We build talking exhibits for visitor sites. A science museum wants a lifelike woman at its interview desk to converse with one seated visitor, so we need a realistic female android bust.

1. One unit this year, with no series to follow. Parts and outside work may cost 12,000 euros at most.
2. An effects workshop builds it, with one person at the bench and no budget for hard tooling.
3. Life-size, eyes 600 to 700 mm above the desk. At most 850 mm high and 520 mm wide, on a footprint of 350 x 260 mm. Mains adapters may lie beside it. No forearms, hands or legs.
4. At most 12 kg without adapters, so that one person can set it in place.
5. The waist stays uncovered: visitors should see it work.
6. From upright it leans 7° forward and back and sways 5° to each side. The head turns 35° each way, nods 40° up and down, and tilts 12°. Both eyes together follow 15° in any direction.
7. It hears the visitor and speaks up to four syllables a second with moving lips. It also shuts its lips, blinks, smiles and raises its brows.
8. The face opens for service without tools and without cutting the skin.
9. Visitors will touch it. A 20 N push on the face must neither tip nor damage it. The desk top is 30 mm timber and may be drilled.
10. Without power, head and torso stay up. One stop control, reached from behind, ends all movement but leaves the speech computer running.
11. The drives are fed from 12 V DC. No mains inside the bust.
12. It carries the museum's computer: 106 x 108 x 38 mm, 480 g, 19 V, with two M3 threads 95 mm apart at mid-height on its back.
13. Dry indoor air; ten-minute conversations, four hours a day.

---

I start with the push, because it decides how the bust stands. At 10 kg, with its weight taken at the column and the rear edge of the base 110 mm behind, it resists 10 × 9.81 × 0.11 = 10.8 N m. A 20 N push at eye height, 648 mm up, asks 13.0 N m, so it would tip. The deepest base that the footprint allows, with 140 mm behind the column, would give just 13.7 N m, and ballast would eat the mass allowance. I put six plain 5 mm holes in the base and screw it to the desk. The plate is 5 mm aluminium, since the M5 countersinks underneath are 3.1 mm deep and would break through 3 mm.

**Keeping the torso up on an open waist**

About 5.2 kg sits above the waist. One choice is a servo directly on each axis. The push asks 20 × 0.439 = 8.8 N m at the waist, and a 12 V servo of 6 N m stalls below that. It would also carry the torso's weight on its output shaft. Instead a bought universal joint, 25 mm across, carries the weight on a slim column, and two such servos on the base work push rods up to the chest plate. Together they lean the torso; against each other they sway it. Both servos therefore serve both axes: 2 × 6 × 1.45 = 17.4 N m in the lean and 2 × 6 × 2.35 = 28.2 N m in the sway, at stall. I allow a third of stall for lasting work.

The column is 15 mm stainless steel, which leaves a 1.5 mm shoulder round the joint's 12 mm bore. The push bends it by 20 N × 185 mm at the top of its foot, about 11 MPa of the 190 or more at which it yields. Each aluminium rod is 10 mm across and sees 6 / 0.034 = 176 N at stall with its crank level, far below its buckling load of about 6 kN.

A universal joint falls over without power. Brakes would need two more units and their wiring. I use two self-centring oil dampers behind the column, 4 N/mm each. In the lean they give 2 × 4000 × 0.058² = 27 N m per radian, against about 12 from the weight; in the sway, 58. The price is drag. At 80°/s their oil asks about 5.6 N m and their springs, net of the weight, 2.1 N m at 8°. That is 7.7 N m against a lasting 5.8, so fast leans must stay short gestures. So must fast sways: at 60°/s and 6° they ask 9.1 + 4.8 = 13.9 N m against 9.4.

The computer hangs on a tray in front of the column, and two milled housings behind the tray hold the power board and the 6 V converter. All of this is on view, so tray and housings are painted.

**A head on two rods**

The head weighs about 1.3 kg, some 106 mm above the neck joint. At a 40° nod that is 1.3 × 9.81 × 0.106 × sin 40° = 0.87 N m. A single 2.6 N m hobby servo on the axis is good for just 0.87 N m lastingly, with nothing left for the neck skin. I repeat the waist's scheme with a 22 mm joint and two more 12 V servos in the chest, which give 4.4 N m lastingly. Two springs on the cranks centre the nod with 1.7 N m per radian against 1.35 from the head's weight. Rubber buffers end the cranks' travel.

Turning is separate. A 2.6 N m servo drives the head on two ball bearings, 20 x 32 x 7, above the joint. The neck skin asks about 0.7 N m of it.

The torso frame is two 4 mm laser-cut plates on four sawn posts. The chest and back shells are sintered nylon, 2.4 mm thick. Laminating them would need a mould for each, used once.

**A face that moves and comes off**

Fourteen servos work the face. Skin loads are 2 to 3 N at a brow or lip. A lip lever is 28.2 mm long, so 3 N asks 0.085 N m. A small 0.18 N m servo gives only 0.06 lastingly, so the lips and the lift of the mouth's corners get 0.42 N m units of the same size. Eyes, lids, brows and the corners' backward pull keep the small ones. Hobby servos bring motor, gears and position sensor in one cheap case, which serves the price aim.

The jaw needs about 1.1 N m and gets 2.6 × 1.35 / 3 = 1.17 N m through one link on the left. A second jaw servo would remove the twist, but the head's servos already draw 2 × 3.2 + 4 × 1.5 + 9 × 0.7 = 18.7 A if all stall, and another 3.2 A would exceed the converter's 20 A peak. I make the chin a solid beam and the jaw's sides deep instead.

Skull, jaw, servo frame and levers are sintered nylon: free shapes without tooling. Bores that must run closely are reamed. Links, except the jaw's, are 1 mm spring wire with straight legs, held by push-on keepers.

The skins are soft platinum silicone, 2.8 mm thick apart from the finer features of the face, cast in printed moulds. Gluing the face down would rule out service. Twelve magnetic steel studs are cast in and drop onto magnets of 6 N in skull, jaw, levers and mouth corners. A stud's flange alone would press on the silicone with 6 N / 30.6 mm² = 0.196 MPa, and this silicone doubles its length at 0.07. A 12 mm ring of woven net under each flange brings that to 0.06 MPa. The neck skin buttons to a collar in the head and is seamed to the face at the throat.

**Wires, and the way in**

Fifteen servos in the head would send 45 cores through the neck. A servo board in the head leaves one 6 V lead and one data lead. They cross on the nodding axis, clipped to the neck lever, with slack in chest and head. Mains ends in two bricks beside the base, 19 V for the computer and 12 V, 20 A for the drives. The controller holds the four large servos to 8.2 A together. With 11.1 A for the converter and 0.1 A for a relay's coil the total is 19.4 A. A latching button at the rear drops one relay, which feeds every drive but not the computer.

I assemble upward: base, column and waist servos; tray and electronics; torso frame onto the joint; rods, crank screens and dampers; neck and yaw bearing. The head is built on the bench, located by two pegs and held by four screws from below. Arms, shells, shoulder skin, skull, face and wig follow. For service the wig comes off its tape, then the face peels off its magnets and hangs from the throat seam.

**Against the brief**

- Quantity and workshop: met. Only the skins and arm foam need moulds.
- Cost: not costed; quotes must be summed against the 12,000 euros before release. Hobby servos, bought joints, flat plates and sintered parts serve it.
- Size: met. Eyes at 648 mm, about 762 mm high and 465 mm wide, base 305 x 230 mm.
- Mass: met by estimate at 10 kg; to be weighed.
- Open waist: met. Its cranks push with 176 N or more within a visitor's reach. Guards stand beside them, but alone they would leave the gap that closes under each crank open in front. A screen of 2 mm clear polycarbonate, folded round the front of each servo's cradle, closes it and keeps the crank in view. Above, a slot of 5.5 to 11 mm stays between screen and crank; as it narrows it can nip a child's fingertip, so the screen must be reshaped to close it, then tested.
- Lean 8° and sway 6°: met. Turn 41°, nod 45°, tilt 15°: met singly by the joints; the neck skin's pull is to be tested. Nod and tilt share two cranks, so a 12° tilt leaves 21° of nod.
- Eyes: met. They go 19° sideways together, limited by the inward-turning eye, and 20° up and down.
- Speech and expression: to be tested. A 10° opening and closing takes 20 / 250 = 0.08 s of the 0.25 s per syllable. Twist in jaw and frame may leave about 11° of the 15° commanded, and the skin's stretch isn't worked out. Shut lips, smile and raised brows hang on that stretch, which has to be worked out; a lid shuts in 59 / 500 = 0.12 s. Hearing is also to be tested.
- Face service: met for the skin, missed for the skull behind it. That is held by four screws, so service there needs a tool; hand catches, reached from the front, must replace them. Their place among levers and servos, and their hold against a push and the pull of the skin's magnets, have to be worked out.
- Push: tipping met once screwed down, with 13.0 / 0.172 = 76 N on the two front screws, little for 30 mm timber. Damage to be tested: sideways on the nose it asks 20 × 0.118 = 2.4 N m of a yaw servo that stalls at 2.6. After half a second above half its stall current the controller lets that servo go limp, and a held push then turns the head past its range; a rubber stop between yaw spindle and head must catch the turn just past 41°. Both neck drives stalled at a full nod may bend the shoulder plate, whose stress must be worked out and which is also to be tested.
- Power off: the torso has a clear margin; the head's is narrow and to be tested. A 20 N push on the face can then drive the waist past its limits, so the push is missed without power. At 8° the dampers resist its 8.8 N m with just 2.1. The buffers under the waist cranks leave room for lean and sway together, so they catch a lean alone too late and a backward one never; rubber stops between base and torso must catch it just past its limits, in lean and sway. Each axis needs its own, which lets the other move freely; their place among joint and cables, and their strength, have to be worked out. The neck's buffers suit the nod and catch a tilt only at about 36°, so the tilt needs stops too.
- Stop: missed as the brief words it. Every drive goes limp, but a leaning torso may then settle back on its dampers; to be tested. The 2.1 N m at 8° make it likely, and the stretched skin may turn the head back and shut the jaw, so not all movement ends: may these parts settle, or must waist, neck and jaw get brakes?
- 12 V and mains: met. Pulled loose, the 12 V lead to the converter could short and burn, so a clip under the converter's lower screw takes the strain.
- Computer: met, on its own two threads.
- Duty: to be tested. The jaw's servo has only 6% in hand, and its wear at up to 57,600 syllables a day isn't worked out.

The model that follows has no stops for waist, turn or tilt, no reshaped screens, skull catches or brakes yet. The stops, the screens, the catches, the costing and your answer on the stop control hold up its release.

design.py (build123d, millimetres) builds the pieces and their assembly, and ends with product, the parts list, where each made piece names the folder of its shop programs. Part 1 of 5:

FILE: design.py
"""Life-size android bust: a waist and a neck on universal joints and push rods, a face of fourteen servos, silicone skin."""
import math
from bisect import bisect
from contextlib import contextmanager
from functools import cache
from itertools import accumulate

from build123d import *


# ---- Frames. The robot faces -y. The head is drawn about the point midway between its eyes.
WAIST = Vector(0, 0, 209)  # centre of the waist cross
NECK = Vector(0, -48, 528)  # centre of the neck cross
EYE_AHEAD, EYE_ABOVE = 84, 120  # eyes from the neck cross
YAW_POSE, GAZE_POSE = 6, 17
HEAD = Pos(NECK) * Rot(0, 0, YAW_POSE) * Pos(0, -EYE_AHEAD, EYE_ABOVE)
EYE_X, EYE_R = 31.5, 11.75
SIDES = ((1, "left"), (-1, "right"))

# ---- Skin and shells. Both skins are one batch of platinum silicone of Shore 00-30: 0.07 MPa at twice its length, shear modulus 0.04 MPa, 900% at break
SKIN, SHELL = 2.8, 2.4  # walls of the skins, and of skull and shells
LID_SKIN = (13.6, 14.6)  # inner and outer radius of the skin over an eye
NECK_R = 46
# z, half width, front, back, y of the widest line, fullness of the front
HEAD_ROWS = [(-106, 6, 6, 22, 14, 2), (-104, 16, -4, 44, 18, 2), (-100, 26, -11, 68, 28, 2), (-94, 37, -14, 98, 45, 2), (-86, 47, -15, 119, 60, 2),
             (-70, 58, -16, 134, 70, 2), (-50, 66, -17, 142, 73, 2.15), (-25, 71, -16, 152, 75, 2.45), (0, 73, -17, 160, 76, 2.55), (20, 74, -19, 164, 78, 2.55),
             (40, 73, -17, 164, 79, 2.5), (60, 69, -10, 159, 80, 2.4), (78, 60, 3, 150, 80, 2.3), (92, 47, 20, 136, 80, 2.2), (101, 31, 42, 118, 80, 2.1), (106, 9, 69, 91, 80, 2)]
# z, height over the face, half width
NOSE_ROWS = [(-49, 0, 7), (-46, 1, 6.5), (-43, 6, 7), (-39, 13, 9.5), (-33, 16.5, 10.5), (-26, 14, 10.5), (-17, 9.5, 10), (-8, 5.5, 9), (2, 2.5, 8), (12, 1, 9), (20, 0, 10)]
NOSE_WING, NOSTRIL = (10.5, -37.5, 6.5, 6.5, 8.5), (7.5, -42, 4, 2, -3.5)  # x, z, width, height, how far forward
MOUTH_Z, MOUTH_HALF, LIP_UP, LIP_DOWN, LIP_OUT = -67.5, 24, 9, 13, 6
UPPER_LIP, LOWER_LIP = [(0, 1.5), (5, 1.8), (12, 1.3), (MOUTH_HALF, 0)], [(0, -1.9), (12, -1.4), (MOUTH_HALF, 0)]  # x, and z from the line of the mouth, as they stand parted
# Swellings and hollows of the face: x, z, width, height, how far forward
CHEEK = [(49, -22, 14, 13, 4.5), (35, -39, 14, 16, 7), (52, -62, 10, 12, -2.5), (36, -85, 9, 11, -2), (26, -68, 6, 6, -2.5)]  # cheekbone, apple, the hollow under them, taper of the jaw, corner of the mouth
SOCKET = [(18, 1, 8, 11, -4.5), (34, 3, 15, 10, -3), (47, 0, 7, 8, -3.5)]
FACE_RELIEF = [(0, -95, 14, 7.5, 4), (0, -54, 3, 5, -0.7), (0, -60, 20, 12, 0.8), (0, -83, 16, 8, 1), (17, -1, 5, 6, 1.2), (28, 19, 18, 7, 0.8), (42, 14, 9, 5, 1.5)]  # chin, philtrum, round the lips, round the eye
# From (x, z), to (x, z), width, how far forward: the fold from nose to mouth, the cheek above it, the line of the jaw
FACE_RIDGES = [((21, -44), (31, -58), 4, -0.6), ((27, -38), (37, -53), 7, 1.3), ((20, -94), (50, -74), 7, 1.2)]
EYE_OPENING = [(17.5, -1.8), (21.5, 0.9), (26.5, 4.2), (33, 5.6), (39, 4.8), (43, 3.1), (46, 1.2), (41.5, -3.2), (34, -5.5), (27, -4.5), (21.5, -2.7)]  # x, z: over the top to the outer corner, and back
CARUNCLE = (20.5, -8.8)  # the inner corner of an eye has a floor: up to this x, at this y
LID_FOLD, LID_FOLD_GROOVE = [(17, 2), (24, 8), (33, 10.5), (42, 8.5), (50, 4)], (1.4, 1)  # x, z of the crease over an eye; its width and depth
BROW_ROWS = [(13, 16.5, 1.2), (17, 17.5, 3.2), (27, 21, 2.9), (38, 23.5, 2.3), (46, 22.5, 1.5), (53, 18.5, 0.4)]  # x, z, half height
# Primed steel studs are cast into the face skin. Each drops into a socket, which takes the shear, onto a magnet of 6 N
STUD_PROUD, STUD_SUNK, STUD_FLANGE, STUD_FLANGE_T, STUD_CHAMFER = 1.3, 1.1, 8, 0.6, 0.3
NET_T, NET_D, NET_PAD = 0.3, 12, (14, 2.2)  # where the skin curves away at lips and corners, a flat pad covers the patch: across, deep
MAGNET_D, MAGNET_T, MAGNET_PLAY, SOCKET_D, SOCKET_H = 5, 2, 0.2, 8, 4.2
SKULL_STUDS, CHIN_STUDS, BROW_STUD, CORNER_STUD = [(24, 52), (38, -29)], [(19, -101.8)], (30, 25), (30, -70)  # x, z on the left half of the face
MASK_BACK = 80  # the face skin ends here and the rear cap begins
# z, half width, front, back, fullness
TRUNK_ROWS = [(190, 116, -72, 70, 2.6), (260, 119, -76, 74, 2.6), (310, 123, -82, 79, 2.6), (360, 127, -86, 83, 2.7), (400, 136, -81, 82, 2.7), (430, 151, -72, 77, 2.6),
              (450, 160, -64, 70, 2.4), (465, 156, -58, 63, 2.2), (480, 136, -53, 54, 2.1), (500, 103, -50, 41, 2), (520, 69, -52, 23, 2), (540, 38, -56, 0, 2), (590, 10, -56, -40, 2)]
# z, y of the centre, half width, half depth
NECK_ROWS = [(190, -10, 20, 20), (420, -14, 36, 36), (465, -24, 46, 46), (500, -37, 46, 47), (530, -46, 46, 46), (545, -48, 46, 46), (590, -48, 46, 46)]
# z, x of the centre, half width, half depth
ARM_ROWS = [(190, 200, 35, 35), (215, 196, 34, 35), (260, 188, 35, 39), (310, 179, 36, 42), (360, 169, 37, 44), (400, 160, 41, 46), (430, 153, 40, 44), (450, 147, 34, 37), (463, 141, 23, 25), (472, 128, 8, 8), (590, 20, 1, 1)]
ARM_Y, ARM_Z, ARM_SWING = -4, 433, 4  # the arms hang from here, swung back by this angle
BUST = (66, 299, 48, 47, 20)  # x, z, width, height, how far forward
# Ridges and grooves of neck and chest: from (x, z), to (x, z), width, how far forward
CHEST_RELIEF = [((22, 459), (125, 466), 10, 2.6), ((15, 474), (35, 545), 11, 2.6), ((0, 467), (0, 476), 11, -3), ((55, 483), (85, 481), 12, -1.5)]
FLARE = [(190, 12), (260, 10), (310, 3), (345, 0)]  # z, how far the loose flaps of skin stand off the sides
ARMPIT = [(129.5, 180), (130.5, 260), (127.5, 310), (128.5, 352), (130, 358), (133, 352), (142, 310), (152, 260), (166, 180)]  # x, z of the gap under an arm
HEM_HALF = 134
HEM = [(-130, 367), (-88, 367), (-71, 361), (-50, 345), (-27, 315), (-9, 278), (8, 249), (27, 238), (37, 254), (42, 285), (50, 307), (72, 313), (110, 314)]  # y, z of the skin's free edge
SLEEVE_END = 204
SHELL_EDGE = [(0, 273), (24, 270), (48, 263), (72, 260), (96, 263), (114, 269), (140, 277)]  # x, z
BACK_EDGE = [(0, 307), (70, 307), (140, 307)]  # the back shell ends above the dampers

# ---- Hair, as guide strands from root to tip. From the left temple round to the right ear it passes behind the shoulders and hangs down the back
WIG = [[(1, -4, 73), (16, -9, 66), (31, -12, 53), (44, -13, 27), (51, -13, -6), (56, -8, -45), (56, 11, -84), (62, 26, -120), (76, 58, -145), (93, 110, -133), (88, 164, -158), (88, 195, -205), (89, 202, -256), (85, 203, -310)],
       [(1, 9, 89), (20, 5, 87), (44, -1, 68), (63, -2, 36), (71, 2, -4), (75, 8, -45), (76, 17, -84), (78, 34, -117), (87, 66, -138), (95, 118, -130), (83, 168, -155), (80, 200, -205), (81, 208, -260), (78, 207, -322)],
       [(1, 35, 105), (26, 34, 106), (58, 30, 85), (84, 30, 46), (94, 33, 0), (97, 37, -45), (97, 45, -80), (97, 60, -108), (99, 88, -124), (94, 128, -127), (77, 174, -154), (72, 204, -205), (72, 213, -264), (69, 211, -332)],
       [(1, 70, 111), (29, 74, 111), (63, 78, 90), (90, 80, 50), (101, 82, 2), (103, 84, -40), (104, 88, -70), (103, 98, -94), (99, 118, -110), (88, 146, -125), (70, 180, -155), (62, 208, -205), (61, 216, -267), (59, 214, -340)],
       [(1, 96, 110), (27, 107, 108), (57, 120, 85), (81, 128, 46), (92, 131, 0), (93, 132, -36), (93, 135, -62), (90, 141, -85), (85, 152, -104), (74, 168, -126), (59, 189, -158), (51, 211, -206), (49, 219, -270), (47, 216, -345)],
       [(1, 113, 107), (18, 132, 100), (36, 155, 76), (50, 170, 40), (57, 176, -4), (57, 177, -36), (56, 178, -61), (54, 180, -84), (51, 184, -106), (47, 190, -130), (39, 201, -162), (34, 215, -208), (33, 221, -271), (32, 219, -348)],
       [(0, 120, 105), (0, 140, 95), (0, 163, 72), (0, 180, 36), (0, 187, -6), (1, 189, -36), (2, 190, -61), (3, 192, -84), (5, 195, -106), (7, 199, -130), (9, 207, -162), (12, 219, -208), (13, 224, -272), (14, 221, -350)],
       [(-1, 113, 107), (-18, 132, 100), (-35, 155, 76), (-48, 170, 40), (-54, 176, -4), (-55, 177, -36), (-54, 179, -61), (-51, 183, -84), (-46, 189, -106), (-39, 196, -130), (-30, 207, -162), (-22, 221, -208), (-18, 226, -271), (-14, 223, -348)],
       [(-1, 96, 111), (-28, 108, 110), (-57, 122, 88), (-80, 130, 48), (-91, 133, 0), (-96, 135, -38), (-98, 139, -66), (-96, 148, -92), (-90, 161, -112), (-81, 178, -132), (-68, 199, -162), (-55, 220, -208), (-49, 225, -268), (-43, 222, -338)],
       [(-1, 70, 112), (-30, 72, 113), (-63, 74, 93), (-90, 74, 52), (-104, 74, 2), (-113, 75, -44), (-121, 77, -86), (-124, 88, -124), (-116, 118, -146), (-106, 156, -148), (-94, 188, -170), (-82, 212, -208), (-75, 218, -260), (-68, 218, -315)]]
# The rest falls over the right breast
FALL = [WIG[-1][:7] + [(-128, 80, -124), (-135, 82, -162), (-146, 84, -200), (-158, 85, -250), (-166, 86, -300), (-175, 90, -378)],
        [(-1, 35, 105), (-26, 34, 106), (-55, 30, 85), (-80, 30, 46), (-92, 32, 0), (-100, 35, -45), (-107, 40, -86), (-113, 46, -126), (-119, 50, -166), (-126, 50, -206), (-134, 50, -252), (-141, 50, -302), (-150, 54, -380)],
        [(-1, 9, 89), (-20, 5, 87), (-43, -1, 68), (-61, -2, 36), (-69, 0, -4), (-73, 5, -45), (-77, 16, -86), (-80, 26, -126), (-84, 35, -166), (-91, 40, -208), (-98, 37, -254), (-105, 30, -304), (-116, 26, -384)],
        [(-1, -4, 73), (-13, -10, 65), (-25, -14, 52), (-42, -15, 26), (-49, -14, -6), (-46, -16, -45), (-46, 10, -86), (-46, 28, -126), (-52, 43, -166), (-58, 50, -208), (-63, 43, -254), (-72, 32, -300), (-92, 24, -368)]]
# Wisps that leave the hair: a lock from the left cheek, and strays over the right arm. x, y, z, half width
LOCK = [[(65, 29, -116, 1.5), (68, 36, -145, 4), (69, 38, -170, 4), (69, 39, -195, 3.5), (66, 40, -220, 2), (61, 40, -244, 1), (55, 41, -266, 0.4)],
        [(72, 37, -118, 1.5), (76, 39, -146, 2.5), (77, 42, -170, 2.5), (76, 44, -195, 2), (75, 45, -218, 1.5), (75, 46, -238, 0.9), (73, 46, -256, 0.4)],
        [(80, 47, -120, 1.5), (83, 47, -148, 2), (83, 48, -170, 1.6), (82, 49, -190, 1.3), (80, 50, -208, 1), (79, 50, -224, 0.7), (79, 50, -238, 0.4)]]
STRAYS = [[(-126, 76, -140, 1.5), (-140, 78, -174, 2.5), (-157, 80, -196, 2.5), (-169, 82, -218, 2), (-177, 83, -244, 1.5), (-181, 84, -268, 1), (-182, 85, -292, 0.4)]]
HAIR_ROWS = [(-390, 2), (-300, 7), (-200, 11), (-150, 12), (-100, 18), (0, 24), (120, 24)]  # z, greatest thickness

# ---- Threads: clearance holes, pitches, and the pitches drilled beyond a blind thread
CLEARANCE, PITCH, TAP_RUNOUT = {3: 3.4, 4: 4.5, 5: 5.5}, {3: 0.5, 4: 0.7, 5: 0.8}, 3
SHOULDER_SCREW = (3, 4, 6, 7)  # thread, shoulder, its length, length of the thread

# ---- Base and waist
BASE_HALF, BASE_FRONT, BASE_BACK, BASE_T, BASE_R, BASE_BREAK = 152.5, -120, 110, 5, 4, 0.4
SPARE_HOLES = [(141, -62), (141, -22), (130, 56)]
COLUMN_D, COLUMN_PRESS, COLUMN_PLAY = 15, 0.03, 0.04
FOOT_D, FOOT_T, FOOT_HUB, FOOT_H, FOOT_PCD, FOOT_PIN = 40, 6, 22, 19, 31, 12
WAIST_JOINT = (12, 25, 37, 20)  # DIN 808 universal joint 12 x 25 x 74: bore, outside, half length, depth of the bore
NECK_JOINT = (10, 22, 31, 16)  # DIN 808 10 x 22 x 62
JOINT_PIN, JOINT_PIN_IN = 4, 10  # ISO 8752 spring pin, and its place from the end of the hub
BUS_CASE, BUS_HORN, BUS_PCD = (20.5, -13, 48, 20), 24, 19  # bus servo: half width, near end, far end, half height; face of the horn; its screws
BUS_FEET, BUS_SOCKET = [(x, y) for x in (-12, 12) for y in (16, 40)], 8
ROD_X, ROD_Y, ROD_LOW, ROD_D = 81, -56, 40, 10  # waist push rods
TOE, CRANK_R, CHEEK_R, CHEEK_T, LUG_T = 22, 34, 16, 3, 5  # the waist drives toe out
SPOOL_AHEAD, SPOOL_R, SPOOL_RIM = 22, (12, 21), (19, 22.5)  # a waist crank is a spool of two cones: its middle before the servo's axis, radius at waist and rim, faces of a rim
CRANK_SWING, NOSE_ROOM, BOLT_WELL = 34, 21.2, 12  # it clears the servo's nose by this radius over this angle either way; the wells of its bolt and nut
CRADLE_RAIL, CRADLE_SCREWS = 11, [(x, -43.5) for x in (-9, 9)]  # height of a servo cradle's rail, and the screws in its front
CRADLE_HALF, CRADLE_FRONT, CRADLE_NOSE, CRADLE_GUARD, GUARD_TOP, GUARD_R, GUARD_FOOT = 30, -48.5, 10, 2.5, (-20, 0), 7, (-38, 4)  # a round-topped guard stands on either side of the spool
SCREEN_T, SCREEN_PLAY, SCREEN_R, SCREEN_DEEP, SCREEN_H, SCREEN_SCREWS = 2, 0.2, 8, 30, 47, [(-16, 5), (16, 5)]  # a clear screen closes the gap under a crank in front
BUFFER, BUFFER_AHEAD = (20, 8), 29  # a waist crank meets it at 32 degrees, just past full lean with full sway
BALL_W = 12  # across the shoulders of a rod end's ball
ROD_END = {5: (18, 6, 11, 15, 33), 4: (14, 5, 9, 12, 26)}  # by thread: eye, its width, ball, centre to the jam nut, centre to the tip
CLEVIS_W, CLEVIS_D, CLEVIS_H, CLEVIS_PIN, CLEVIS_FLOOR, CLEVIS_SLOT = 25, 12, 28, 22, 11.5, 12.1
DAMPER_X, DAMPER_Y, DAMPER_TUBE, DAMPER_ROD, DAMPER_MOUTH, DAMPER_STROKE = 85, 58, 20, 15, 102, 40
GLAND = [(26, 0), (26, 6), (24.5, 7), (19, 36), (19, 42)]  # the bright gland under a damper's tube: across, how far down
TRAY_T, TRAY_LOW, TRAY_TOP = 3, 70, 170
CLAMP_Z, CLAMP_PITCH, CLAMP_W, CLAMP_H, CLAMP_WALL, CLAMP_BACK, CLAMP_SCREW, CLAMP_SLIT = (88, 155), 30, 40, 12, 3, 17.5, 12, 1.5
PC_W, PC_D, PC_H, PC_Z, PC_PITCH = 106, 38, 108, 119, 95
PC_SOCKET_Y, PC_SOCKETS, BUS_PLUG, LINE_PLUG = 24, (14, -6), 5, (9, 36)
HOUSING_X, HOUSING_W, HOUSING_D, HOUSING_LOW, HOUSING_H, HOUSING_R = 60, 56, 34, 146, 118, 4  # round below; the radius of the front edge
HOUSING_FLOOR, HOUSING_WALL, HOUSING_BLOCK = 3, 4, (16, 18, 12)  # a housing is open at the rear and on top, and stands off the tray on a block: wide, high, thick
HOUSING_SCREWS, HOUSING_POSTS, POST_H, POST_D, POST_THREAD = (9, 19), (36, 100), 11, 6, 7.2  # heights in a housing; the two posts that carry its board
POST_OFF = 2  # both posts stand this far off the middle, to clear the power board's supply plug
HOUSING_CORNER, HOUSING_TIE_HOLE = (96, 29), 3  # height, depth
HEAD_LEAD, HOUSING_CLIP = 5, (84, 27)  # the head's 6 V lead; the screw of its clip on the right housing's outer wall: height, depth
ADAPTER_AT, ADAPTER, ADAPTER_TAPE, ADAPTER_SOCKETS = (73, 208), (38, 24), 1, (-5.8, 5.8)  # the bus adapter on the left housing's front: x, z; its board
AUDIO_AT, AUDIO, AUDIO_JACKS = (76, 78), (24, 18, 46, 3), (21, 39)  # x, z; its case; heights of its jacks
DAMPER_TIES, TIE_W, TIE_T = (165, 205), 3.6, 1.2  # cable ties on the left damper
PC_SEAM, PC_BRICK, SERVO_BRICK, SLEEVE = 14.5, (33, 40, 68, 2), (40, 110, 70, 3), (9, 8, 22)  # bricks: width, depth, height, edges; a cord sleeve: across, long, height
POWER_BOARD, SERVO_BOARD, BOARD_T = (39, 74), (72, 52), 1.6
POWER_PLUGS = {"supply": (-10.4, -31.8), "stop": (8.4, -32), "bus": (14.6, -32), "waist": (-12.2, 23.5), "head": (0, 23.5), "neck": (12.2, 23.5)}
SERVO_PLUGS, SERVO_HEADERS = {"supply": (21, 21), "bus": (8, 21)}, [(3.7 * k, -14) for k in range(-7, 8)]
SERVO_BOARD_HOLES = [(x, y) for x in (-32, 32) for y in (-22, 22)]
POD_AT, POD_SCREWS, POD_W, POD_H, POD_WALL = (-50, 88), [(-21, 0), (21, 0)], 32, 45, 3
STOP_D, STOP_THREAD, STOP_DEEP = 16, 9.5, 28  # 16 mm panel button
CLIP_T, CLIP_LEGS, CLIP_REACH = 1.2, 2.6, 8  # nylon P-clip: band, both legs, from the cable to the screw
BASE_CLIPS = {7: (-138, 12), 4: (-138, -46)}  # by cable: the leads of the two supplies
LEAD_SLEEVES = {"Tape wrap": (7, 16, 26), "Lead sleeve": (3, 8, 24), "Ferrite": (2.5, 13, 20), "Lead boot": (3.5, 11, 24)}  # bore, across, long
MIC_AT, MIC_BLOCK, MIC_X = (0, -111), (92, 16, 11), -7  # the microphone sits aside on its block, to leave room for the hank of its lead
MIC_ROWS = [(0, 10, 9.5), (11, 9.5, 9), (22, 7.5, 7), (29, 6, 5.5), (39, 6, 5.5)]  # from the middle of the microphone's bar: half depth, half height
MIC_CAPSULE, MIC_AXIS = (15, 12, 8), 8.5  # at each end: across, how far ahead and behind; the bar's axis above its foot

# ---- Torso frame
CHEST_Z, SHOULDER_Z, PLATE_T = 295, 443, 4
POST_W, POSTS = 12, [(x, y) for x in (-49, 49) for y in (-48, 56)]
SHELL_SCREW_Z = (356, 420)
SPINE_D, SPINE_FLANGE, SPINE_FLANGE_T, SPINE_PCD = 24, 42, 8, 32
SPINE_COLLAR = (34, 38, 43)  # across, and its two faces under the chest plate
NECK_POST_D, NECK_POST_PITCH = 20, 11
NECK_ROD_X, NECK_ROD_D, NECK_LEVER, NECK_CRANK, NECK_CRANK_T = 29, 7, 24, 21, 5
NECK_PITCH, NECK_ROLL = 45, 15  # either way; they share two cranks, so the controller takes 2 degrees off the pitch for each degree of roll
CRANK_LIMITS, STOP_MARGINS = (51.5, 57.1), (2.2, 3.9)  # down and up: the angle limits set in a neck servo, and the further swing until its crank lands
NECK_STOP, LOBE_ARMS, LOBE_R, NECK_BUFFER = NECK_PITCH + 2, (30, 20), 4.5, (10, 3)  # pitch at the stops; a crank's front and rear lobe
SPRING_ARM, SPRING_TOP = (25, 130), 410  # a balance spring runs from this radius and angle of a neck crank to this height on a rear post
NECK_SPRING = (0.9, 8, 42, 51)  # wire, outside, coils, free length: 0.44 N/mm, 21 N as fitted
LEVER_T, LEVER_R, LEVER_BORE, LEVER_SCREWS = 4, 5, 22.5, [(x, y) for x in (-10.5, 10.5) for y in (-12.5, 12.5)]
HARNESS_D, LEVER_CLIP, LEVER_CLIP_LEAN = 8, (2, 12.5), 15  # both leads of the head; the screw of their clip on the neck lever's right leg: ahead, down
GROMMET = (20, 17.4, 23, 0.5)  # hole, bore, flange, barb
SPEAKER_AT, SPEAKER_D = (0, 42), 40
BRACKET_X, BRACKET, BRACKET_SCREWS = 86, (40, 40, 20), [(x, y) for x in (-14, 14) for y in (-13, 13)]
ARM_ROD_D, ARM_ROD_START, ARM_CORNER, ARM_BEND, ARM_SPLAY, ARM_ROD_DROP, ARM_ROD_BARE = 12, 68, 152, 30, 10.5, 306, 15
# z, x of the centre, half width, half depth, fullness
FOAM_ROWS = [(136, 207, 26, 26, 3.4), (165, 202, 28, 28, 3.4), (196, 198, 29, 29, 3), (215, 196, 31, 32, 2.2), (260, 188, 32, 36, 2.2), (310, 179, 33, 39, 2.2),
             (360, 170, 33, 41, 2.2), (400, 166, 32, 41, 2.2), (430, 161, 28, 37, 2.2), (448, 156, 21, 27, 2.1), (456, 153, 11, 14, 2)]
ARM_HOLE, ARM_NOTCH = 128, (-41, 42, 362, 448, 22)  # the shells end here, and are notched under the arm, square to their wall: from and to in y and z, corner radius

# ---- Inside the head, in its own frame
YAW_Y = EYE_AHEAD
DECK_Z, DECK_T, FLOOR_T = -64, 4, 4.4
DECK = [(12, 55), (12, 39), (28, 39), (28, 70), (35.5, 80), (35.5, 92), (22, 95), (22, 113), (9, 123)]
DECK_SCREWS, TEETH_SCREWS = [(x * s, y) for s in (-1, 1) for x, y in ((22, 45), (31, 87))], [(-23, 24), (23, 24)]
DECK_PEGS, PEG_D, PEG_HOLE, YAW_SPACER = [(-21, 57), (21, 57)], 4, 4.2, 12
SPINDLE_FLANGE, SPINDLE_FLANGE_T, SPINDLE_TOP, DRIVE_PINS, DRIVE_PIN_DEPTH = 41, 4, 26.4, [(-6.5, 0), (6.5, 0)], 7.5
HORN_SCREW, HORN_RECESS = (5.5, 1.6), (6.5, 2)  # head of the screw that holds a standard horn, and its room in the spindle
BEARING, BEARING_Z = (20, 32, 7), (5, 16)  # 6804; above the neck joint's hub
BEARING_SPACER = (20.1, 23, BEARING_Z[1] - BEARING_Z[0] - BEARING[2])
YAW_BODY, YAW_FLANGE, YAW_FLANGE_T, YAW_PCD = 39, 52, 6, 45
# Hobby servos: case length, width, ears, pitch of their holes, across, hole (the standard one with its eyelets), case above and below the ears, axis from the end, collar, its height, spline, underside and top of the horn
MICRO = (22.8, 12.2, 32.3, 27.8, 0, 2.1, 6.8, 15.9, 6.1, 11.6, 4, 4.8, 13.5, 15)
STANDARD = (40.4, 20, 54.5, 49.5, 10, 3.4, 10, 26.7, 10.1, 13, 1.6, 5.9, 14.6, 16.6)
EAR_T, HORN_HOLES, JAW_HORN = 2.5, (7.5, 10.5, 13.5), 20
WALL_IN, WALL_OUT, BROW_SEAT, JAW_SEAT, LIP_SEAT = 14, 18, 29.5, 31.4, 3  # x of the faces that servos sit on
BULKHEAD = (77, 81)
BULKHEAD_EDGE = [(41.5, -60), (41.5, -26), (61, -13), (62, 34), (54, 52), (37, 70)]
SKULL_LUGS, CAP_LUGS, BOARD_AT = [(x * s, z) for s in (-1, 1) for x, z in ((56, -6), (48, 46))], [(-55, 22), (55, 22)], (85, 43)
# y, z of the servos' axes
PULL_AXIS, LIFT_AXIS, TILT_AXIS, BROW_AXIS, LID_AXIS, JAW_AXIS, UPPER_LIP_AXIS, LOWER_LIP_AXIS = (58, -49), (48.4, -35), (54, -8), (54, 8), (54, 23), (119.5, 2), (14, -49), (15.7, -87)
PAN_AXIS, PAN_TAB = (17, 27), 65  # x, y of a pan servo; the eye's link holes from straight back
WIRE, WIRE_HOLE, FACE_LINK, LIFT_LINK, JAW_LINK = 1, 1.04, 52, 29, 40
LINK_RISE, LINK_LEG, LINK_RADIUS, KEEPER, KEEPER_PRESS = 3, 2.7, 2, (3, 1.5), 0.08  # a wire link lies this far off the horn; its straight legs go through the holes, and take a keeper
TILT_PIN, LID_PIN, LID_EDGE = (15, 70), (17.5, 52), 25  # radius, and angle up from straight back; the open lid's edge above straight ahead
LID_R, LID_HUB, SIDE_PLAY = (12.25, 13.1), (7.3, 16.9), 0.15  # the hub's ends along the axle
AXLE_D, EYE_AXLE, E_CLIP = 3, 38, (2.3, 6, 0.6)  # DIN 6799: groove, outside, thickness
EYE_PIN, EYE_POST = (2, 20), 6.5  # an eyeball turns on both ends of this pin, above and below its post
PRINT_PLAY, REAMED_PLAY, REAMED_PRESS, JAW_PLAY = 0.3, 0.03, 0.06, 0.09  # of a bore in plastic on its pin: as sintered, reamed to run, reamed to grip, reamed in line for two pins
CORNER_DIP, CORNER_ROD, CORNER_EYE = 7.5, 14, 25  # mouth corner: slope of its rod; the rod's tip and the lift link from the horn
LIP_REACH, LIP_STUD, BROW_Z = 28.2, 5, (22, 28)
# A brow lever is a bell crank on the end of a bar. The horn's inner hole drives its tail, and turns 76 degrees for 11 at the skin, where 3 N ask 0.028 N m of the servo
BROW_PIVOT, BROW_TAIL, BROW_BAR = (25, 33), (27, 1), (8, 40)  # y, z; the bar: across, half length
JAW_HINGE, JAW_TAIL, RAMUS, CHIN_BACK = (78, -38), 27.5, (42, 49.4), 50
# The lips stand 3.4 apart. The jaw shuts them in 2 degrees and presses them in 2.5; the two lip levers alone shut them in 3.5 degrees each
JAW_SHUT, JAW_OPEN, LIP_SHUT, LIP_OPEN = -2.5, 15, -4, 10.5
# One link drives the jaw, so its chin is a solid beam that carries the twist across to the other ramus
CHIN_SIDE = [(-30, -110), (-30, -96.5), (-2, -96.5), (4, -93.6), (7, -89.5), (18, -89.5), (20, -80), (30, -80), (36, -78), (36, -110)]  # y, z
# With the lips pressed shut, a corner of the mouth that is drawn down and back sinks into the chin's step, and its anchor's blade into a groove
CORNER_GROOVE, CORNER_GROOVE_X = [(18, -82.5), (36, -76.5), (36, -70), (18, -70)], 34  # y, z; its outer wall
CHIN_POCKET, TEETH_ROOM, DRIVER_WAY = 19.3, 28, 4.4  # half widths of the room for the lip's servo and for the teeth; the hole that reaches that servo's rear screw
# y, and the section there from its lower inner corner outward and up: x, z
RAMUS_ROWS = [(22, [(28.5, -88), (31, -88), (37, -80.5), (32, -80.5)]), (35, [(27, -89), (35, -89), (48, -66), (41, -66)]),
              (54, [(39, -77), (46, -77), (52, -51), (42, -51)]), (75, [(42.2, -45), (49.2, -45), (49.2, -30), (42.2, -30)])]
JAW_PIVOT, JAW_PIN, JAW_LINK_T, TAIL_T = (3, 4, 8, 7), (3, 4, 4, 4), 3.7, 6  # shoulder screws of hinge and link
HEAD_CLIP_SCREW = (-54.5, 34)  # x, z: a clip holds the harness behind the bulkhead
FAIRLEAD_AT, FAIRLEAD = (-30, 102.5), (11, 15, 2)  # a rounded eye takes the harness past the deck, and lets its plugs through: bore, outside, how far it hangs below
UPPER_TEETH_Z, LOWER_TEETH_Z, TEETH_PLATE, ARCH_Y = -61, -80.3, 2.5, 18.8
IRIS_D = 12
NECK_TOP = [(30, -104), (38, -100.5), (52, -91), (66, -81), (84, -70), (110, -63), (138, -58)]  # y, z of the neck skin's edge inside the head
# That edge is buttoned to a collar of the servo frame, and seamed to the face skin across the throat
COLLAR_R, COLLAR_SIDE = (40.6, 43), [(77, -82), (77, -72), (84, -70), (110, -63), (116, -57), (128, -57), (128, -72)]  # y, z
NECK_BUTTONS, BUTTON_STEM, BUTTON_HEAD = [(16, -73), (44, -68), (73, -65.5)], 3, (6.5, 1)  # angle behind the side, z
# A tab of net is cast in round each buttonhole, which therefore can't stretch. Its slit runs downward, where neither a turn nor a nod draws the button
BUTTON_NET, BUTTON_NET_R, BUTTON_SLIT = (12, 3.8, 16, 3), 44.3, (1.5, 6)  # wide, above and below the button, corners; from the neck's axis; wide, long


# ---- Sculpted forms: grids of points, worked out from the rows above


def smooth(rows, at):
    """The row at that place, on curves through the given rows that never overshoot them."""
    k = min(max(bisect([r[0] for r in rows], at) - 1, 0), len(rows) - 2)
    h = rows[k + 1][0] - rows[k][0]
    t, out = min(max((at - rows[k][0]) / h, 0), 1), []
    for i in range(1, len(rows[0])):
        a, b, c = ((rows[j + 1][i] - rows[j][i]) / (rows[j + 1][0] - rows[j][0]) for j in (max(k - 1, 0), k, min(k + 1, len(rows) - 2)))
        p, q = (2 * u * b / (u + b) if u * b > 0 else 0 for u in (a, c))
        out.append((1 + 2 * t) * (1 - t) ** 2 * rows[k][i] + t * (1 - t) ** 2 * h * p + t * t * (3 - 2 * t) * rows[k + 1][i] + t * t * (t - 1) * h * q)
    return out


def stations(*runs):
    """Places from the first value on: (step, up to), (step, up to), ..."""
    out = [runs[0]]
    for step, end in runs[1:]:
        start, count = out[-1], round((end - out[-1]) / step)
        out += [start + (end - start) * (k + 1) / count for k in range(count)]
    return out


def blend(a, b, radius):
    """The greater of two heights, with a fillet between them."""
    return (a + b + math.hypot(a - b, radius)) / 2


def swell(x, z, x0, z0, width, height, amount):
    return amount * sum(math.exp(-((u - x0) / width) ** 2 - ((z - z0) / height) ** 2) for u in ((x, -x) if x0 else (x,)))


def ridge(x, z, a, b, width, amount):
    t = min(max(((abs(x) - a[0]) * (b[0] - a[0]) + (z - a[1]) * (b[1] - a[1])) / math.dist(a, b) ** 2, 0), 1)
    return amount * math.exp(-(math.dist((abs(x), z), (a[0] + t * (b[0] - a[0]), a[1] + t * (b[1] - a[1]))) / width) ** 2)


def lips(x, z):
    """How far the lips stand out."""
    u = min(abs(x) / MOUTH_HALF, 1)
    full = math.exp(-(abs(x) / (0.82 * MOUTH_HALF)) ** 3)
    if z > MOUTH_Z:
        high = 1 + (LIP_UP - 1) * (1 - u ** 1.7) - 1.3 * math.exp(-(x / 3) ** 2)
        t = (z - MOUTH_Z) / high
        return LIP_OUT * full * (0.35 + 0.65 * math.sin(t * math.pi / 2) if t < 1 else math.exp(-(t - 1) * high / 7))
    high = 1 + (LIP_DOWN - 1) * (1 - u * u)
    t = (MOUTH_Z - z) / high
    return LIP_OUT * full * (0.35 + 0.7 * math.sin(t * math.pi) ** 0.8 if t < 1 else 0.35 * math.exp(-(t - 1) * high / 2))


def face_y(x, z, y, detail):
    """The plain head's front at y, with the features on it. detail 1: sockets, cheeks and a low swelling for the nose; 2: all."""
    height, width = smooth(NOSE_ROWS, z)
    nose = height * math.exp(-abs(x / width) ** 2.3)
    y -= sum(swell(x, z, *s) for s in SOCKET + CHEEK)
    if detail == 1:
        return y - swell(x, z, 0, -30, 9, 13, 9)
    x0, z0, wide, high, out = NOSE_WING
    wing = out * math.exp(-(((abs(x) - x0) / wide) ** 2 + ((z - z0) / (high if z < z0 else 1.4 * high)) ** 2) ** 1.5)
    y -= (nose ** 2.5 + wing ** 2.5) ** 0.4 + swell(x, z, *NOSTRIL) + lips(x, z) + sum(swell(x, z, *s) for s in FACE_RELIEF) + sum(ridge(x, z, *r) for r in FACE_RIDGES)
    off, rim = math.hypot(abs(x) - EYE_X, z), 0.6 * LID_SKIN[1]
    lid = math.sqrt(LID_SKIN[1] ** 2 - min(off, rim) ** 2) - 0.75 * max(off - rim, 0) - 0.06 * max(off - rim, 0) ** 2
    fold = LID_FOLD_GROOVE[1] * math.exp(-((z - smooth(LID_FOLD, abs(x))[0]) / LID_FOLD_GROOVE[0]) ** 2 - ((abs(x) - EYE_X) / LID_SKIN[1]) ** 4)
    return fold - blend(-y, lid, 3)


def head_point(z, turn, detail=0):
    """On the head at height z; turn runs round from the middle of the face."""
    half, front, back, mid, n = smooth(HEAD_ROWS, z)
    s, c = math.sin(math.radians(turn)), math.cos(math.radians(turn))
    n = n if c > 0 else 2.2
    r = (abs(s) ** n + abs(c) ** n) ** (-1 / n)
    x, y = half * s * r, mid - (mid - front if c > 0 else back - mid) * c * r
    return Vector(x, face_y(x, z, y, detail) if detail and c > 0 else y, z)


def front_y(x, z, detail):
    """Where the face lies at x, z."""
    half, front, back, mid, n = smooth(HEAD_ROWS, z)
    return face_y(x, z, mid - (mid - front) * (1 - abs(x / half) ** n) ** (1 / n), detail)


def in_head(p):
    half, front, back, mid, n = smooth(HEAD_ROWS, p.Z)
    depth, n, cheek = (mid - front, n, sum(swell(p.X, p.Z, *s) for s in CHEEK)) if p.Y < mid else (back - mid, 2.2, 0)
    return HEAD_ROWS[0][0] < p.Z < HEAD_ROWS[-1][0] and abs(p.X / half) ** n + abs((p.Y + cheek - mid) / depth) ** n < 1


def head_grid(detail):
    fine = (3.5, 2.4, 1)[detail]
    turns = stations(0, (1.1 * fine, 26), (1.4 * fine, 44), (3 + fine, 70), (6, 180))
    turns = [-t for t in turns[:0:-1]] + turns
    levels = stations(-106, (1, -100), (1.5 * fine, -88), (1.1 * fine, -32), (1.8 * fine, -16), (1.3 * fine, 16), (3 + fine, 92), (2, 106))
    return [[head_point(z, t, detail) for t in turns] for z in levels]


def arm_y(z):
    return ARM_Y + (ARM_Z - z) * math.tan(math.radians(ARM_SWING))


@cache
def trunk_lobes(z, arms):
    """The trunk's section as lobes side by side: x, y, half width, half depth, fullness."""
    half, front, back, n = smooth(TRUNK_ROWS, z)
    neck, (x, wide, deep) = smooth(NECK_ROWS, z), smooth(ARM_ROWS, z)
    lobes = [(0, (front + back) / 2, half + arms * smooth(FLARE, z)[0], (back - front) / 2, n), (0, *neck, 2)]
    if arms and z < 472:
        lobes.append((x, arm_y(z), wide, deep, 2.2))
    if arms and z < 400:
        lobes.append((x - 48, arm_y(z), 56, 11, 3))  # web, cut away by the armpit
    return lobes


def trunk_gap(x, y, z, arms=True):
    """About how far a point lies outside the trunk; its lobes run into each other with fillets."""
    radius, total = smooth([(340, 2), (385, 3.5), (430, 6), (500, 6), (545, 1.5)], z)[0], 0
    for x0, y0, half, deep, n in trunk_lobes(z, arms):
        u, v = abs(abs(x) - x0) / half + 1e-6, abs(y - y0) / deep + 1e-6
        size = (u ** n + v ** n) ** (1 / n)
        total += math.exp(-(size - 1) * size ** (n - 1) / math.hypot(u ** (n - 1) / half, v ** (n - 1) / deep) / radius)
    return -radius * math.log(total + 1e-99)


def chest_relief(x, z, arms):
    """How far bust, collar bones and the cords of the neck stand forward. The shell has only the bust and the hollows."""
    x0, z0, width, height, amount = BUST
    bust = amount * math.exp(-(((abs(x) - x0) / width) ** 2 + ((z - z0) / height) ** 2) ** 1.3)
    return bust + sum(ridge(x, z, *r) for r in CHEST_RELIEF if arms or r[3] < 0)


def trunk_row(z, arms, count):
    """Half of the outline, from the breastbone round to the spine, in even steps."""
    gap = lambda p: trunk_gap(p[0], p[1], z, arms)
    p, line, step = [0, -130], [], 2
    while len(line) < 3 or p[0] > 0:
        for _ in range(2 if line else 12):
            g = gap(p)
            u, v = (gap((p[0] + 0.01, p[1])) - g) * 100 * bool(line), (gap((p[0], p[1] + 0.01)) - g) * 100
            p = [p[0] - g * u / (u * u + v * v), p[1] - g * v / (u * u + v * v)]
        way = math.hypot(u, v)
        line.append(Vector(p[0], p[1] - chest_relief(p[0], z, arms) * min(max(-p[1] / 30 - 0.7, 0), 1), z))
        p = [p[0] - step * v / way, p[1] + step * u / way]
    line.append(Vector(0, line[-1].Y, z))
    run = [0, *accumulate((b - a).length for a, b in zip(line, line[1:]))]
    spots = [(bisect(run, s := run[-1] * k / count) - 1, s) for k in range(count)]
    return [line[i] + (line[i + 1] - line[i]) * ((s - run[i]) / (run[i + 1] - run[i])) for i, s in spots] + line[-1:]


@cache
def trunk_grid(arms):
    levels = stations(190, (16, 350), (7.5, 440), (4, 500), (6, 590)) if arms else stations(235, (8, 440), (5, 520))
    rows = [trunk_row(z, arms, 76 if arms else 40) for z in levels]
    return [[Vector(-p.X, p.Y, p.Z) for p in row[:0:-1]] + row for row in rows]


def inset(grid, wall):
    """The grid of a closed form, moved inward by a wall; its end rows stay flat."""
    out, last = [], len(grid) - 1
    for i, row in enumerate(grid):
        ring, moved = row[:-1], []
        for j, p in enumerate(ring):
            up = grid[min(i + 1, last)][j] - grid[max(i - 1, 0)][j]
            moved.append(p - (ring[(j + 1) % len(ring)] - ring[j - 1]).cross(up).normalized() * wall)
        if i in (0, last):
            level = sum(p.Z for p in moved) / len(moved)
            moved = [Vector(p.X, p.Y, level) for p in moved]
        out.append(moved + moved[:1])
    return out


def through(points, t):
    """On the smooth curve through the points, t counting them from 0."""
    k = min(int(t), len(points) - 2)
    b, c, t = points[k], points[k + 1], t - k
    a, d = points[k - 1] if k else b * 2 - c, points[k + 2] if k + 2 < len(points) else c * 2 - b
    return b + (c - a) * (t / 2) + (a * 2 - b * 5 + c * 4 - d) * (t * t / 2) + (b * 3 - a - c * 3 + d) * (t ** 3 / 2)


def in_bust(p):
    """Whether a point of the head's frame lies in head or trunk."""
    x, y, z = p.rotate(Axis.Z, YAW_POSE) + HEAD.position
    return in_head(p) or z < 540 and trunk_gap(x, y + chest_relief(x, z, True) * (y < -30), round(z)) < 1.5


def hair_grids(guides, strands, ragged):
    """Outside and inside of a sheet of hair with so many strands between two guides. It lies on what is under it; its tips are ragged by that part of a step."""
    guides, outer, inner = [[Vector(p) for p in g] for g in guides], [], []
    last, count = len(guides[0]) - 1, strands * (len(guides) - 1)
    for k in range(count + 1):
        path = [through([g[i] for g in guides], k / strands) for i in range(last + 1)]
        proud = (k % 2 - 0.5) * (0.4 + k * 0.618 % 1) * (0 < k < count)
        short = ragged * (math.sin(k * 0.9) ** 2 + 0.6 * math.sin(k * 0.37) ** 2) * (0 < k < count)
        outer.append([])
        inner.append([])
        for v in stations(0, (0.2, 2), (1 / 3, last)):
            p = through(path, v - short * max(1 - (last - v) / 3, 0) ** 2)
            low = min(max(-p.Z - 90, 0) / 110, 1)
            way = (Vector(0.7 * low * p.X, 80 + 70 * low, min(p.Z, 10)) - p).normalized()
            near, far = -6, min(smooth(HAIR_ROWS, p.Z)[0], 2 + 14 * (last - v))
            if in_bust(p + way * far):
                for _ in range(10):
                    near, far = (near, (near + far) / 2) if in_bust(p + way * ((near + far) / 2)) else ((near + far) / 2, far)
            inner[-1].append(p + way * far)
            outer[-1].append(p + way * (min(far - 2, 0) - proud * min(v / 2, 1) * 2.6))
    return outer, inner


def line_of(row):
    return Wire([Edge.make_bspline(row, [0] * 3 + list(range(len(row) - 2)) + [len(row) - 3] * 3, 3)])


def form(grid):
    """The solid inside a grid whose rows are rings."""
    return Solid.make_loft([line_of(row) for row in grid])


def sheet(outer, inner):
    """The solid between two sets of strands, ruled from each strand to the next."""
    ring = outer + inner[::-1]
    lines = [line_of(strand).edge() for strand in ring]
    faces = [Face.make_surface_from_curves(a, b) for a, b in zip(lines, lines[1:] + lines[:1])]
    for end in (0, -1):
        rungs = [Edge.make_line(a[end], b[end]) for a, b in zip(outer, inner)]
        faces += [Face.make_surface_from_curves(a, b) for a, b in zip(rungs, rungs[1:])]
    solid = Solid(Shell(faces)).fix()
    return solid if solid.volume > 0 else Solid(solid.wrapped.Reversed())


@cache
def head_form(detail, depth=0):
    return form(inset(head_grid(detail), depth) if depth else head_grid(detail))


@cache
def trunk_form(arms, depth=0):
    return form(inset(trunk_grid(arms), depth) if depth else trunk_grid(arms))


# ---- Features, each sketched across an axis and taken from one place on it to another
CUT = Mode.SUBTRACT
X, Y, Z = Vector(1, 0, 0), Vector(0, 1, 0), Vector(0, 0, 1)


def spot(axis, u, v, w):
    return Vector({"x": (w, u, v), "y": (u, w, v), "z": (u, v, w)}[axis])


def polar(radius, angle, centre=(0, 0)):
    return centre[0] + radius * math.cos(math.radians(angle)), centre[1] + radius * math.sin(math.radians(angle))


def circle_of(count, pitch_circle, first=45, centre=(0, 0)):
    return [polar(pitch_circle / 2, first + 360 * k / count, centre) for k in range(count)]


def both(half):
    """A whole outline from its right half."""
    return half + [(-u, v) for u, v in half[::-1] if u]


def corners(u0, u1, v0, v1):
    return [(u0, v0), (u1, v0), (u1, v1), (u0, v1)]


def outline(axis, points, at, radius=0):
    face = Face(Wire.make_polygon([spot(axis, u, v, at) for u, v in points]))
    return face.fillet_2d(radius, face.vertices()) if radius else face


def curved(axis, runs, at):
    """A sketch of runs of points: two are a line, more a spline; each run goes on from the last, and a line closes it."""
    runs = [[spot(axis, u, v, at) for u, v in run] for run in runs]
    runs += [[runs[-1][-1], runs[0][0]]] * (runs[-1][-1] != runs[0][0])
    return Face(Wire([Edge.make_spline(run) if len(run) > 2 else Edge.make_line(*run) for run in runs]))


def pad(axis, points, start, end, mode=Mode.ADD, radius=0):
    extrude(outline(axis, points, start, radius), amount=end - start, dir=spot(axis, 0, 0, 1), mode=mode)


def block(x, y, z, mode=Mode.ADD, radius=0, axis="z"):
    u, v, w = {"x": (y, z, x), "y": (x, z, y), "z": (x, y, z)}[axis]
    pad(axis, corners(*u, *v), *w, mode, radius)


def bosses(axis, spots, d, start, end, mode=Mode.ADD):
    way = spot(axis, 0, 0, 1)
    extrude([Face(Wire.make_circle(d / 2, Plane(spot(axis, u, v, start), z_dir=way))) for u, v in spots], amount=end - start, dir=way, mode=mode)


def holes(axis, spots, d, start, end):
    bosses(axis, spots, d, start, end, CUT)


def blind_threads(axis, spots, d, start, end):
    holes(axis, spots, d, start, end)
    holes(axis, spots, d - PITCH[d], end, end + math.copysign((TAP_RUNOUT - 1.5) * PITCH[d], end - start))


def countersinks(spots, d, at, way):
    """For ISO 10642 heads of that thread, in the face at height at that looks along way."""
    add([Solid.make_cone(1.12 * d, d / 2, 0.62 * d, Plane((x, y, at), z_dir=(0, 0, -way))) for x, y in spots], mode=CUT)


def arm(axis, a, ra, b, rb, start, end, mode=Mode.ADD):
    """A lever with round ends."""
    angle = math.degrees(math.atan2(b[1] - a[1], b[0] - a[0]))
    side = math.degrees(math.acos((ra - rb) / math.dist(a, b)))
    p = [spot(axis, *polar(r, angle + t, c), start) for c, r, t in ((a, ra, side), (a, ra, 180), (a, ra, -side), (b, rb, -side), (b, rb, 0), (b, rb, side))]
    rim = [Edge.make_three_point_arc(*p[:3]), Edge.make_line(p[2], p[3]), Edge.make_three_point_arc(*p[3:]), Edge.make_line(p[5], p[0])]
    extrude(Face(Wire(rim)), amount=end - start, dir=spot(axis, 0, 0, 1), mode=mode)


def turned(profile, mode=Mode.ADD):
    """A profile of (radius, z), turned about z."""
    revolve(outline("y", profile, 0), Axis.Z, mode=mode)


def hexagon(flats):
    return circle_of(6, flats / math.cos(math.pi / 6), 0)


def prism(face, way):
    return Solid.extrude(face, way)

def horn_angle(axis, radius, pin, link, side):
    """The angle at which a horn stands, when a link of that length runs from it to the pin."""
    far = math.dist(axis, pin)
    return math.degrees(math.atan2(pin[1] - axis[1], pin[0] - axis[0]) + side * math.acos((far ** 2 + radius ** 2 - link ** 2) / (2 * far * radius)))


def aim(at, way, x=None):
    """The place whose z points along way."""
    return Location(Plane(at, x_dir=x, z_dir=way))


# ---- Places worked out from the sizes
ROD_HIGH = CHEST_Z - CLEVIS_PIN
TRAY_Y = -COLUMN_D / 2 - CLAMP_WALL
HOUSING_Y = TRAY_Y + HOUSING_BLOCK[2]
NECK_SERVO = (NECK_ROD_X + BALL_W / 2 + NECK_CRANK_T + BUS_HORN, NECK.Y + NECK_LEVER + NECK_CRANK, CHEST_Z + PLATE_T + BUS_CASE[3])
HUB_Z = NECK_JOINT[2] - EYE_ABOVE  # top of the neck joint, in the head's frame
FLOOR_Z = DECK_Z + DECK_T
YAW_SEAT = HUB_Z + SPINDLE_TOP + 0.5 + STANDARD[13]
PAN_SEAT = -(MICRO[12] + MICRO[13]) / 2
HORN_X, TILT_X = WALL_OUT - PAN_SEAT, -WALL_OUT - EAR_T - PAN_SEAT  # mid-planes of the horns on the walls, and of the tilt servo's
BROW_X, BROW_HUB = BROW_SEAT - PAN_SEAT, (BROW_BAR[1] + SIDE_PLAY, BROW_BAR[1] + SHOULDER_SCREW[2] - SIDE_PLAY)  # mid-plane of a brow's horn, and the ends of its lever's hub
PAN_LINK = math.dist(PAN_AXIS, (EYE_X, 0))
NUT_T = {4: 2, 5: 2.5}
ARM_WAY = Y.rotate(Axis.X, ARM_SWING)  # of the screws that hold an arm
CLIP_SCREWS = [(x, y + d / 2 + CLIP_REACH) for d, (x, y) in BASE_CLIPS.items()]
SPRING_PIN = polar(*SPRING_ARM)
LOBE_DROP = BUS_CASE[3] - NECK_BUFFER[1] - LOBE_R  # of a lobe's centre under its crank's axis, as it lands
NECK_BUFFERS = both([(NECK_SERVO[0] - BUS_HORN - NECK_CRANK_T / 2, NECK_SERVO[1] + s * math.sqrt(r * r - LOBE_DROP ** 2)) for s, r in zip((-1, 1), LOBE_ARMS)])


def spring_ends(side):
    """The middles of the two posts that a balance spring hangs on: on the crank, and on the frame."""
    x, y = POSTS[-1]
    return (Vector(side * (NECK_ROD_X + BALL_W / 2 - 1), NECK_SERVO[1] - SPRING_PIN[0], NECK_SERVO[2] + SPRING_PIN[1]),
            Vector(side * (x - POST_W / 2 - SHOULDER_SCREW[2] + 1), y, SPRING_TOP))


def skin_spot(x, z):
    """The place on the inside of the face skin, behind x, z of the face; its z points inward."""
    way = Vector(front_y(x - 0.1, z, 1) - front_y(x + 0.1, z, 1), 0.2, front_y(x, z - 0.1, 1) - front_y(x, z + 0.1, 1)).normalized()
    return aim(Vector(x, front_y(x, z, 1), z) + way * SKIN, way)


def side_way(angle):
    return spot("x", *polar(1, angle), 0)


def button_places():
    """On the neck's axis; z points out through each button of the collar, and x down."""
    return [aim((0, YAW_Y, z), Vector(polar(1, 90 + s * (90 - angle))), -Z) for s in (-1, 1) for angle, z in NECK_BUTTONS]


def waist_drive(side):
    """Frame of a waist servo: x along its axis, the crank toward -y."""
    return Pos(side * ROD_X, ROD_Y, ROD_LOW) * Rot(0, 0, side * TOE) * Pos(0, CRANK_R, 0)


def ear_holes(servo):
    middle = servo[8] - servo[0] / 2
    return [(middle + s * servo[3] / 2, y) for s in (-1, 1) for y in sorted({-servo[4] / 2, servo[4] / 2})]


def ear_spots(servo, axis, rear):
    """The ear screws of a servo at axis (y, z) whose long end points to the rear (1) or to the front (-1)."""
    return [(axis[0] - rear * u, axis[1] + v) for u, v in ear_holes(servo)]


def case_span(servo, y, rear):
    return sorted((y - rear * (servo[8] + 0.3), y + rear * (servo[0] - servo[8] + 0.3)))


# ---- Standard parts
HEADS = {"ISO4762": {3: (5.5, 3), 4: (7, 4), 5: (8.5, 5)}, "ISO7380": {3: (5.7, 1.65), 4: (7.6, 2.2)}, "ISO7045": {2: (4, 1.6)}, "TAPPING": {2: (3.8, 1.66), 2.9: (5.5, 2.41)}}


def make_screw(kind, d, length):
    r = d / 2
    tip = [(0, -length), (0.1 * d, -length), (r, 0.8 * d - length)] if kind == "TAPPING" else [(0, -length), (0.39 * d, -length), (r, 0.11 * d - length)]
    wide, high = HEADS.get(kind, {}).get(d, (0, 0))
    head = {"ISO10642": [(r, -0.62 * d), (1.12 * d, 0)], "ISO4026": [(r, 0)],
            "ISO4762": [(r, 0), (wide / 2, 0), (wide / 2, 0.9 * high), (wide / 2 - 0.1 * high, high)],
            "ISO7380": [(r, 0), (wide / 2, 0), (wide / 2, 0.15 * high), (0.42 * wide, 0.55 * high), (0.22 * wide, high)]}.get(kind, [(r, 0), (wide / 2, 0), (wide / 2, 0.5 * high), (0.32 * wide, high)])
    with BuildPart() as screw:
        turned(tip + head + [(0, high)])
        if kind in ("ISO7045", "TAPPING"):
            for u, v in ((0.45 * d, 0.1 * d), (0.1 * d, 0.45 * d)):
                block((-u, u), (-v, v), (0.4 * high, high), CUT)
        else:
            pad("z", hexagon({"ISO4762": 0.8, "ISO4026": 0.5}.get(kind, 0.62) * d), high - 0.38 * d, high, CUT)
    return screw.part


def make_shoulder_screw(d, shoulder, length, thread):
    """z = 0 is the face of the shoulder."""
    wide, top = shoulder / 2 + 1.5, length + 3
    with BuildPart() as screw:
        turned([(0, -thread), (0.4 * d, -thread), (d / 2, 0.1 * d - thread), (d / 2, 0), (shoulder / 2, 0), (shoulder / 2, length), (wide, length), (wide, top), (0, top)])
        pad("z", hexagon(0.5 * shoulder), top - 1.5, top, CUT)
    return screw.part


DOG_SCREW = (5, 16, 3.5, 2.7)  # ISO 4028: thread, length, dog and its length


def make_dog_screw():
    d, length, dog, long = DOG_SCREW
    with BuildPart() as screw:
        turned([(0, -length), (dog / 2, -length), (dog / 2, long - length), (d / 2, long - length), (d / 2, 0), (0, 0)])
        pad("z", hexagon(d / 2), -3, 0, CUT)
    return screw.part


def make_nut(d, flats, high, collar=0):
    with BuildPart() as nut:
        pad("z", hexagon(flats), 0, high)
        if collar:
            turned([(0, high), (0.47 * flats, high), (0.4 * flats, high + collar), (0, high + collar)])
        holes("z", [(0, 0)], d, 0, high + collar)
    return nut.part


def make_pin(d, length):
    with BuildPart() as pin:
        Cylinder(d / 2, length, align=(Align.CENTER, Align.CENTER, Align.MIN))
        chamfer(pin.edges().filter_by(GeomType.CIRCLE), 0.1 * d)
    return pin.part


def make_spring_pin(d, length):
    wall = d / 5
    with BuildPart() as pin:
        with Locations((0, 0, -length / 2)):
            Cylinder(d / 2, length)
            chamfer(pin.edges().filter_by(GeomType.CIRCLE), 0.75, wall / 2)
            Cylinder(d / 2 - wall, length, mode=CUT)
        block((-0.06 * d, 0.06 * d), (-d, 0), (-length, 0), CUT)
    return pin.part


def make_buffer(d, high):
    with BuildPart() as buffer:
        turned([(0, -high), (0.42 * d, -high), (d / 2, 0), (0, 0)])
    return buffer.part


def make_magnet():
    with BuildPart() as magnet:
        bosses("z", [(0, 0)], MAGNET_D, 0, MAGNET_T)
        chamfer(magnet.edges().filter_by(GeomType.CIRCLE), 0.15)
    return magnet.part


def make_e_clip():
    groove, outside, thick = E_CLIP
    with BuildPart() as clip:
        turned(corners(groove / 2, outside / 2, 0, thick))
        block((0, outside), (-0.42 * groove, 0.42 * groove), (0, thick), CUT)
    return clip.part


def make_neck_spring():
    """As fitted: its loops hang on two posts along x, at z = 0 and at its length."""
    wire, outside = NECK_SPRING[:2]
    length, loop_at = math.dist(*spring_ends(1)), outside / 2 - wire - SHOULDER_SCREW[1] / 2
    coil = loop_at + (outside - wire) / 2
    with BuildPart() as spring:
        turned(corners(outside / 2 - wire, outside / 2, coil + wire / 4, length - coil - wire / 4))
        with Locations((0, 0, loop_at), (0, 0, length - loop_at)):
            Torus((outside - wire) / 2, wire / 2, rotation=(0, 90, 0))
        for low in (coil + wire / 4, length - coil - 1.25 * wire):
            block((-0.6 * wire, 0.6 * wire), (-wire, (outside - wire) / 2), (low, low + wire))
    return spring.part


def make_grommet():
    """A snap bushing; its plate lies on z = 0."""
    hole, bore, flange, barb = GROMMET
    with BuildPart() as grommet:
        turned([(bore / 2, -2.5), (hole / 2 - 0.3, -2.5), (hole / 2 + barb, 0), (hole / 2 - 0.05, 0), (hole / 2 - 0.05, PLATE_T), (flange / 2, PLATE_T), (flange / 2, PLATE_T + 1.2),
                (bore / 2 + 0.8, PLATE_T + 1.2), (bore / 2, PLATE_T + 0.4)])
        for u, v in ((hole, 1), (1, hole)):
            block((-u, u), (-v, v), (-2.5, PLATE_T - 0.5), CUT)
    return grommet.part


def make_p_clip(d):
    """Drawn closed: the cable runs along y, the screw is at +x."""
    middle, screw = d / 2 + CLIP_T, d / 2 + CLIP_REACH
    with BuildPart() as clip:
        block((0, screw + 5), (-5, 5), (0, CLIP_LEGS))
        fillet(clip.edges().filter_by(Axis.Z).group_by(Axis.X)[-1], 4)
        bosses("y", [(0, middle)], 2 * middle, -5, 5)
        holes("y", [(0, middle)], d, -5, 5)
        holes("z", [(screw, 0)], 4.4, 0, CLIP_LEGS)
    return clip.part


def make_ring(inside, outside, low, high):
    with BuildPart() as ring:
        turned(corners(inside / 2, outside / 2, low, high))
    return ring.part


def make_circlip():
    with BuildPart() as clip:
        bosses("z", [(0, 0.5)], 23.2, 0, 1.2)
        bosses("z", [(-2.6, -11), (2.6, -11)], 4, 0, 1.2)
        holes("z", [(0, 0)], 19, 0, 1.2)
        holes("z", [(-2.6, -11.3), (2.6, -11.3)], 1.6, 0, 1.2)
        block((-0.8, 0.8), (-15, 0), (0, 1.2), CUT)
    return clip.part


# ---- Bought units
def make_fork(joint):
    """Half of a universal joint: the hub along +z, the ears on x."""
    bore, d, half, deep = joint
    with BuildPart() as fork:
        turned([(0, -d / 4), (d / 2, -d / 4), (d / 2, half - 0.6), (d / 2 - 0.6, half), (bore / 2 + 0.5, half), (bore / 2, half - 0.5), (bore / 2, half - deep), (0, half - deep)])
        for s in (-1, 1):
            pad("x", [(0, -d), (0, 0), (s * 0.24 * d, 0), (s * 0.24 * d, 0.12 * d), (s * 0.52 * d, 0.8 * d), (s * d, 0.8 * d), (s * d, -d)], -d, d, CUT)
        with BuildPart(mode=Mode.PRIVATE) as nose:
            bosses("x", [(0, 0)], 0.48 * d, -d, d)
        add(nose.part & Solid.make_cylinder(d / 2, 2 * d, Plane.XY.offset(-d)))
        block((-0.29 * d, 0.29 * d), (-d, d), (-d, 0.6 * d), CUT, 0.1 * d, "y")
        holes("x", [(0, 0)], 0.27 * d + 0.05, -d, d)
        holes("y", [(0, half - JOINT_PIN_IN)], JOINT_PIN, -d, d)
    return fork.part


def make_cross(joint):
    d = joint[1]
    with BuildPart() as cross:
        Box(0.58 * d - 0.1, 0.58 * d - 0.1, 0.42 * d)
        bosses("x", [(0, 0)], 0.27 * d, -0.48 * d, 0.48 * d)
        bosses("y", [(0, 0)], 0.27 * d, -0.48 * d, 0.48 * d)
    return cross.part


def rod_eye(d):
    """The eye of a rod end about the origin, its bore along x."""
    eye, wide, ball = ROD_END[d][:3]
    with BuildPart() as part:
        bosses("x", [(0, 0)], eye, -wide / 2, wide / 2)
        fillet(part.edges().filter_by(GeomType.CIRCLE), 0.8)
        Sphere(ball / 2 + 0.03, mode=CUT)
    return part.part
